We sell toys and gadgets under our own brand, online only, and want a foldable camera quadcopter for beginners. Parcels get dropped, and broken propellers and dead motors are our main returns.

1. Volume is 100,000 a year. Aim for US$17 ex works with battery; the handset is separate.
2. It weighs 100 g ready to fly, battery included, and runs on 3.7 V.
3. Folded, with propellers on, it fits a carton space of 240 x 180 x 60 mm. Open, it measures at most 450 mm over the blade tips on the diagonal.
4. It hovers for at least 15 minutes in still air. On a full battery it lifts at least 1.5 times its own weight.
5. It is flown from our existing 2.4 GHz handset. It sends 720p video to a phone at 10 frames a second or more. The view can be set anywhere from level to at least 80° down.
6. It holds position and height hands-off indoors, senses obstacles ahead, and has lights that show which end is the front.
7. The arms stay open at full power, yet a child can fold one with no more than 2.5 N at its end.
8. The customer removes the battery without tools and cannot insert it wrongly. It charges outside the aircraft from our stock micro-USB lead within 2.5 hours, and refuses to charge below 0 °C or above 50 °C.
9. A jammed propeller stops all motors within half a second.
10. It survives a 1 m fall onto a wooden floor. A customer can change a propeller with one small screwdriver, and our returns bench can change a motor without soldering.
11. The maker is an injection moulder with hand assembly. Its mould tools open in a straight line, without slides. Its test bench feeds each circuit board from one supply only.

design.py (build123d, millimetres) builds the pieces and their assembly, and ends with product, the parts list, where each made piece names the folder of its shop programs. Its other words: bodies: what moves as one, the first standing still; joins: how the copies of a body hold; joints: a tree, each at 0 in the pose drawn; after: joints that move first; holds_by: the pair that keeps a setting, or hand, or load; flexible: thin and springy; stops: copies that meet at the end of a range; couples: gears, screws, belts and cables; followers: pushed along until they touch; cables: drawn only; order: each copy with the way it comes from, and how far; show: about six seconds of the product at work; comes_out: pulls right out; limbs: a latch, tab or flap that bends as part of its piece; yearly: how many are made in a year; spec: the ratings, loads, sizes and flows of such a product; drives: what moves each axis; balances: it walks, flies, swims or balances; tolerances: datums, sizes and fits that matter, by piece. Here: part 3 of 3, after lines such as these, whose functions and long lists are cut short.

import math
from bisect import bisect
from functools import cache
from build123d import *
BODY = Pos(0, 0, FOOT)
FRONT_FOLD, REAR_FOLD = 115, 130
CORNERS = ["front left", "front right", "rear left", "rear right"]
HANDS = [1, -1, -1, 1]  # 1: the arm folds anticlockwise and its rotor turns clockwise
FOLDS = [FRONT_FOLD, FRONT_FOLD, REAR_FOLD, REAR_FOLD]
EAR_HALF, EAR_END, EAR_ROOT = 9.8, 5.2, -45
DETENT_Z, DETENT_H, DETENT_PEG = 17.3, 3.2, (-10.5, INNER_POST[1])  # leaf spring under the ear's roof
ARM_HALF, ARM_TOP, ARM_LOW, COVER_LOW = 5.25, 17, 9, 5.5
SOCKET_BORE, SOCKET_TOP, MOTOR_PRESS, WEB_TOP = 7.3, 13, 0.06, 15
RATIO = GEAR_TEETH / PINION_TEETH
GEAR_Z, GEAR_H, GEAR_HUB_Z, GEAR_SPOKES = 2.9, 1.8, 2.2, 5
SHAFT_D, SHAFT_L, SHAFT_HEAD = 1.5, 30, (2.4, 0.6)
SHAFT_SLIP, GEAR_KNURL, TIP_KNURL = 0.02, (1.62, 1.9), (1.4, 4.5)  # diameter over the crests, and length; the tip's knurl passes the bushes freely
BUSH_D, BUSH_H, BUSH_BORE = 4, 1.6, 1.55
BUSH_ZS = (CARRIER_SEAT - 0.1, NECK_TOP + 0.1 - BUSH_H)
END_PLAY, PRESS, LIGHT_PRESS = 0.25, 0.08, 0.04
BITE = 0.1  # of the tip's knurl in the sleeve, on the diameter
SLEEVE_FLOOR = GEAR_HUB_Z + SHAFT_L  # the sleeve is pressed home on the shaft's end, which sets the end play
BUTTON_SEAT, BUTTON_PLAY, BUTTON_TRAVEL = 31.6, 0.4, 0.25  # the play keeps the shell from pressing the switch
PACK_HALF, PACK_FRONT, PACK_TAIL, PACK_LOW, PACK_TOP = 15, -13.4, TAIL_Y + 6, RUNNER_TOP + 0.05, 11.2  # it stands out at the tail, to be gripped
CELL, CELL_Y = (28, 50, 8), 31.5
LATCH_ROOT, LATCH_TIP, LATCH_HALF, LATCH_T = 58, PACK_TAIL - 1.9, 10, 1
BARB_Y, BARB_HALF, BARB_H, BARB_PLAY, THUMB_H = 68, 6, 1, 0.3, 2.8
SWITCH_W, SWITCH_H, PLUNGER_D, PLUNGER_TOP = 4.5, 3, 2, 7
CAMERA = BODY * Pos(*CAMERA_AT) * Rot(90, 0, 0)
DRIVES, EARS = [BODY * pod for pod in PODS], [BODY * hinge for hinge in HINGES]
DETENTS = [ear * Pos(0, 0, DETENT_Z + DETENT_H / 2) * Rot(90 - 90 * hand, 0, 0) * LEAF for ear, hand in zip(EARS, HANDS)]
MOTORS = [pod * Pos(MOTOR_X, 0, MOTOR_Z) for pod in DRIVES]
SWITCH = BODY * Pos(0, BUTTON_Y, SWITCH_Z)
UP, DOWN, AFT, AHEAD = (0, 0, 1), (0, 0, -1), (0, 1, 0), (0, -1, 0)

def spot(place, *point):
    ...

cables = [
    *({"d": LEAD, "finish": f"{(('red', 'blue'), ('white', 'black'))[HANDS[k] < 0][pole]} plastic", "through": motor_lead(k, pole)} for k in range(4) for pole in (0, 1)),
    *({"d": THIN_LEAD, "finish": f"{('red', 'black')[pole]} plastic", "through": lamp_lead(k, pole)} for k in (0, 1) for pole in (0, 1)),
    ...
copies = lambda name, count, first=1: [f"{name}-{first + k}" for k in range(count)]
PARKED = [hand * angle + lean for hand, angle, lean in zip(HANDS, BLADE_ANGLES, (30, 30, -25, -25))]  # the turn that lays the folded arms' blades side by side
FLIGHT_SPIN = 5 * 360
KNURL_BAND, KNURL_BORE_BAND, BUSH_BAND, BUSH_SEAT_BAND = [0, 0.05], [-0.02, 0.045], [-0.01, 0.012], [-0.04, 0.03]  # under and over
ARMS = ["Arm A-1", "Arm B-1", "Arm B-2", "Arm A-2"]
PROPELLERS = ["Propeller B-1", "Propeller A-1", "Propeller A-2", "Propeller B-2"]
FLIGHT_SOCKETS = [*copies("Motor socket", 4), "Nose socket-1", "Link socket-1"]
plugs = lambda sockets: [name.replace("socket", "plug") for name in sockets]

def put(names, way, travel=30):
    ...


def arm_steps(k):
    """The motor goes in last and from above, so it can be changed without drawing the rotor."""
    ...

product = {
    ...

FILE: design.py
    "joins": [
        *(join for n in range(1, 5) for join in (
            [f"Bush-{2 * n - 1}", f"Motor carrier-{n}", "press"], [f"Bush-{2 * n}", f"Motor carrier-{n}", "press"], [f"Motor-{n}", f"Motor carrier-{n}", "press"],
            [f"Pinion-{n}", f"Motor shaft-{n}", "press"], [f"Main gear-{n}", f"Rotor shaft-{n}", "press"], [f"Hub sleeve-{n}", f"Rotor shaft-{n}", "press"],
            [f"Detent spring-{n}", "Top shell-1", "press"])),
        *(join for n in (1, 2) for join in (
            [f"Headlight lens-{n}", "Fascia-1", "glue"], [f"LED-{n}", f"Headlight lens-{n}", "glue"],
            [f"Blade contact-{n}", "Flight board-1", "solder"], [f"Fork contact-{n}", "Protection board-1", "solder"])),
        *([socket, "Flight board-1", "solder"] for socket in FLIGHT_SOCKETS), ["Link socket-2", "Wi-Fi board-1", "solder"],
        *([*plugs([socket]), socket, "press"] for socket in (*FLIGHT_SOCKETS, "Link socket-2")),
        ["Obstacle sensor-1", "Fascia-1", "glue"], ["Nose camera-1", "Camera housing-1", "glue"], ["Belly camera-1", "Lower shell-1", "snap"],
        ["Power switch-1", "Flight board-1", "solder"], ["Button-1", "Switch plunger-1", "press"], ["Barometer foam-1", "Flight board-1", "glue"],
        ["Charger board-1", "Protection board-1", "solder"],
        ["Battery lid-1", "Battery tray-1", "weld"],  # ultrasonic, on a bead along the rim that melts away and is not drawn
    ],
    "joints": [
        # The detent holds the open arm with about 45 mN m, against 8 from the rotor. The ring's friction, about 30, takes up the play and keeps the arm folded
        *({"name": f"{c} fold", "type": "hinge", "on": "frame", "moves": f"{c} arm", "at": spot(EARS[k], 0, 0, ARM_LOW), "axis": [0, 0, HANDS[k]], "range": [0, FOLDS[k]],
           "holds_by": [f"Detent spring-{k + 1}", ARMS[k]], "after": {f"{c} rotor": PARKED[k]}} for k, c in enumerate(CORNERS)),
        *({"name": f"{c} rotor", "type": "hinge", "on": f"{c} arm", "moves": f"{c} rotor", "at": spot(DRIVES[k], 0, 0, WEB_TOP), "axis": [0, 0, -HANDS[k]]} for k, c in enumerate(CORNERS)),
        *({"name": f"{c} motor", "type": "hinge", "on": f"{c} arm", "moves": f"{c} motor", "at": spot(MOTORS[k], 0, 0, 1), "axis": [0, 0, -HANDS[k]]} for k, c in enumerate(CORNERS)),
        # At its lowest, 60 degrees down, the camera is 0.9 above the ground
        {"name": "camera tilt", "type": "hinge", "on": "frame", "moves": "camera", "at": spot(CAMERA, 0, 0, 0), "axis": [1, 0, 0], "range": [0, 90], "holds_by": ["Tilt ring-1", "Camera housing-1"]},
        {"name": "power button", "type": "slide", "on": "frame", "moves": "button", "at": spot(SWITCH, 0, 0, PLUNGER_TOP), "axis": list(DOWN), "range": [0, BUTTON_TRAVEL], "holds_by": ["Switch plunger-1", "Power switch-1"]},
        {"name": "battery", "type": "slide", "on": "frame", "moves": "battery", "at": spot(BODY, 0, CELL_Y, PACK_TOP / 2), "axis": list(AFT), "range": [0, 90], "comes_out": True,
         "after": {"battery latch": 8}, "holds_by": ["Battery tray-1", "Lower shell-1"]},
    ],
    "limbs": [
        {"name": "battery latch", "of": "Battery tray-1", "box": [[-LATCH_HALF - 0.4, LATCH_ROOT + 0.3, -THUMB_H], [LATCH_HALF + 0.4, LATCH_TIP + 0.4, PACK_LOW + LATCH_T + 0.3]],
         "at": spot(BODY, 0, LATCH_ROOT, PACK_LOW + LATCH_T / 2), "axis": [1, 0, 0], "range": [0, 8]},
        *({"name": f"{c} detent", "of": f"Detent spring-{k + 1}", "box": [[1, -1.6, -DETENT_H], [EAR_HALF + 4, 3, DETENT_H]],
           "at": spot(DETENTS[k], 0, 0, 0), "axis": [0, 0, HANDS[k]], "range": [0, 5]} for k, c in enumerate(CORNERS)),
    ],
    "followers": [{"joint": f"{c} detent", "between": [f"{c} detent", ARMS[k]], "toward": -1} for k, c in enumerate(CORNERS)],
    "stops": [
        *({"joint": f"{c} fold", "at": at, "between": [ARMS[k], "Top shell-1"]} for k, c in enumerate(CORNERS) for at in (0, FOLDS[k])),
        {"joint": "camera tilt", "at": 0, "between": ["Camera housing-1", "Fascia-1"]}, {"joint": "camera tilt", "at": 90, "between": ["Camera housing-1", "Lower shell-1"]},
        *({"joint": "power button", "at": at, "between": ["Switch plunger-1", "Power switch-1"]} for at in (0, BUTTON_TRAVEL)),
        {"joint": "battery", "at": 0, "between": ["Battery tray-1", "Lower shell-1"]},
    ],
    "couples": [{"follows": f"{c} motor", "drive": f"{c} rotor", "ratio": -RATIO, "between": [f"Pinion-{n}", f"Main gear-{n}"]} for n, c in enumerate(CORNERS, 1)],
    # 0.55 mN m steady and 1.1 at full power at the motor, through 70 : 9 at 88 %. The rotor turns 3350 rpm in hover and 4850 on a full cell.
    "drives": [{"joint": f"{c} rotor", "by": [f"Motor-{n}", f"Motor shaft-{n}"], "rated": 0.0038, "peak": 0.0077, "speed": 29000} for n, c in enumerate(CORNERS, 1)],
    "balances": True,
    # The knurls carry the rotor's torque and lift, and the bushes set the mesh: these fits are held so that none is loose
    "tolerances": {
        "Rotor shaft": {"features": [{"at": [d / 2, 0, z], "size": KNURL_BAND} for d, z in ((GEAR_KNURL[0], GEAR_KNURL[1] / 2), (TIP_KNURL[0], SHAFT_L - TIP_KNURL[1] / 2))]},
        "Main gear": {"features": [{"at": [(SHAFT_D + SHAFT_SLIP) / 2, 0, GEAR_Z], "size": KNURL_BORE_BAND}]},
        "Hub sleeve": {"features": [{"at": [(TIP_KNURL[0] - BITE) / 2, 0, SLEEVE_FLOOR - TIP_KNURL[1] / 2], "size": KNURL_BORE_BAND}]},
        "Bush": {"features": [{"at": [(BUSH_D + LIGHT_PRESS) / 2, 0, BUSH_H / 2], "size": BUSH_BAND}]},
        "Motor carrier": {"features": [{"at": [BUSH_D / 2, 0, z + BUSH_H / 2], "size": BUSH_SEAT_BAND} for z in BUSH_ZS]},
    },
    "cables": cables,
    "order": [
        *(step for k in range(4) for step in arm_steps(k)),
        {"group": "camera", "steps": [{"put": ["Camera housing-1"]}, put("Nose camera-1", AFT), put("Camera back-1", AFT), put(copies("Camera screw", 2), AFT),
                                      put("Tilt ring-1", (1, 0, 0)), put("Tilt ring-2", (-1, 0, 0))]},
        {"group": "nose", "steps": [{"put": ["Fascia-1"]}, put(copies("Headlight lens", 2), AFT), put(copies("LED", 2), AFT), put("Obstacle sensor-1", AFT)]},
        {"group": "radio", "steps": [{"put": ["Wi-Fi board-1"]}, put("Link socket-2", UP), put("Link plug-2", UP)]},
        {"group": "controller", "steps": [{"put": ["Flight board-1"]}, put(["Power switch-1", "Switch plunger-1"], UP), put(FLIGHT_SOCKETS, UP), put(copies("Blade contact", 2), DOWN),
                                          put("Barometer foam-1", UP)]},
        {"group": "roof", "steps": [{"put": ["Top shell-1"]}, put(copies("Hinge ring", 4), DOWN), put(copies("Detent spring", 4), DOWN)]},
        {"group": "battery", "steps": [{"put": ["Protection board-1"]}, put("Charger board-1", UP), put(copies("Fork contact", 2), DOWN), put("Battery tray-1", DOWN),
                                       put("Cell-1", UP), put("Battery lid-1", UP)]},
        {"put": ["Lower shell-1"]}, put("Belly camera-1", UP), put("@radio", UP), put(copies("Board screw", 2, 5), UP),
        put("@camera", UP), put("@nose", UP), put(copies("Fascia screw", 2), UP),
        put("Deck-1", UP), put(copies("Deck screw", 2), UP), put("@controller", UP), put(copies("Board screw", 4), UP),
        put(copies("Hinge disc", 4), UP), *(put(f"@{c} arm", UP) for c in CORNERS), put(plugs(FLIGHT_SOCKETS), UP), put("Button-1", UP),
        put("@roof", UP, 40), put([*copies("Shell screw", 4), *copies("Ear screw", 4)], DOWN), put(PROPELLERS, UP), put(copies("Propeller screw", 4), UP), put("@battery", AFT, 90),
    ],
    "show": [
        {"move": {"power button": BUTTON_TRAVEL}, "seconds": 0.2}, {"move": {"power button": 0}, "light": True, "seconds": 0.2},
        {"move": {**{f"{c} rotor": FLIGHT_SPIN - 720 for c in CORNERS}, "camera tilt": 75}, "seconds": 2, "steady": True},
        {"move": {**{f"{c} rotor": FLIGHT_SPIN + PARKED[k] - 45 * (k < 2) for k, c in enumerate(CORNERS)}, "camera tilt": 0}, "seconds": 1.6, "steady": True},
        {"move": {f"{c} fold": REAR_FOLD for c in CORNERS[2:]}, "light": False, "seconds": 1},
        {"move": {**{f"{c} fold": FRONT_FOLD for c in CORNERS[:2]}, **{f"{c} rotor": FLIGHT_SPIN + turn for c, turn in zip(CORNERS[:2], PARKED)}}, "seconds": 1.2},
    ],
    "spec": {"grams": 100, "volts": 3.7},
}
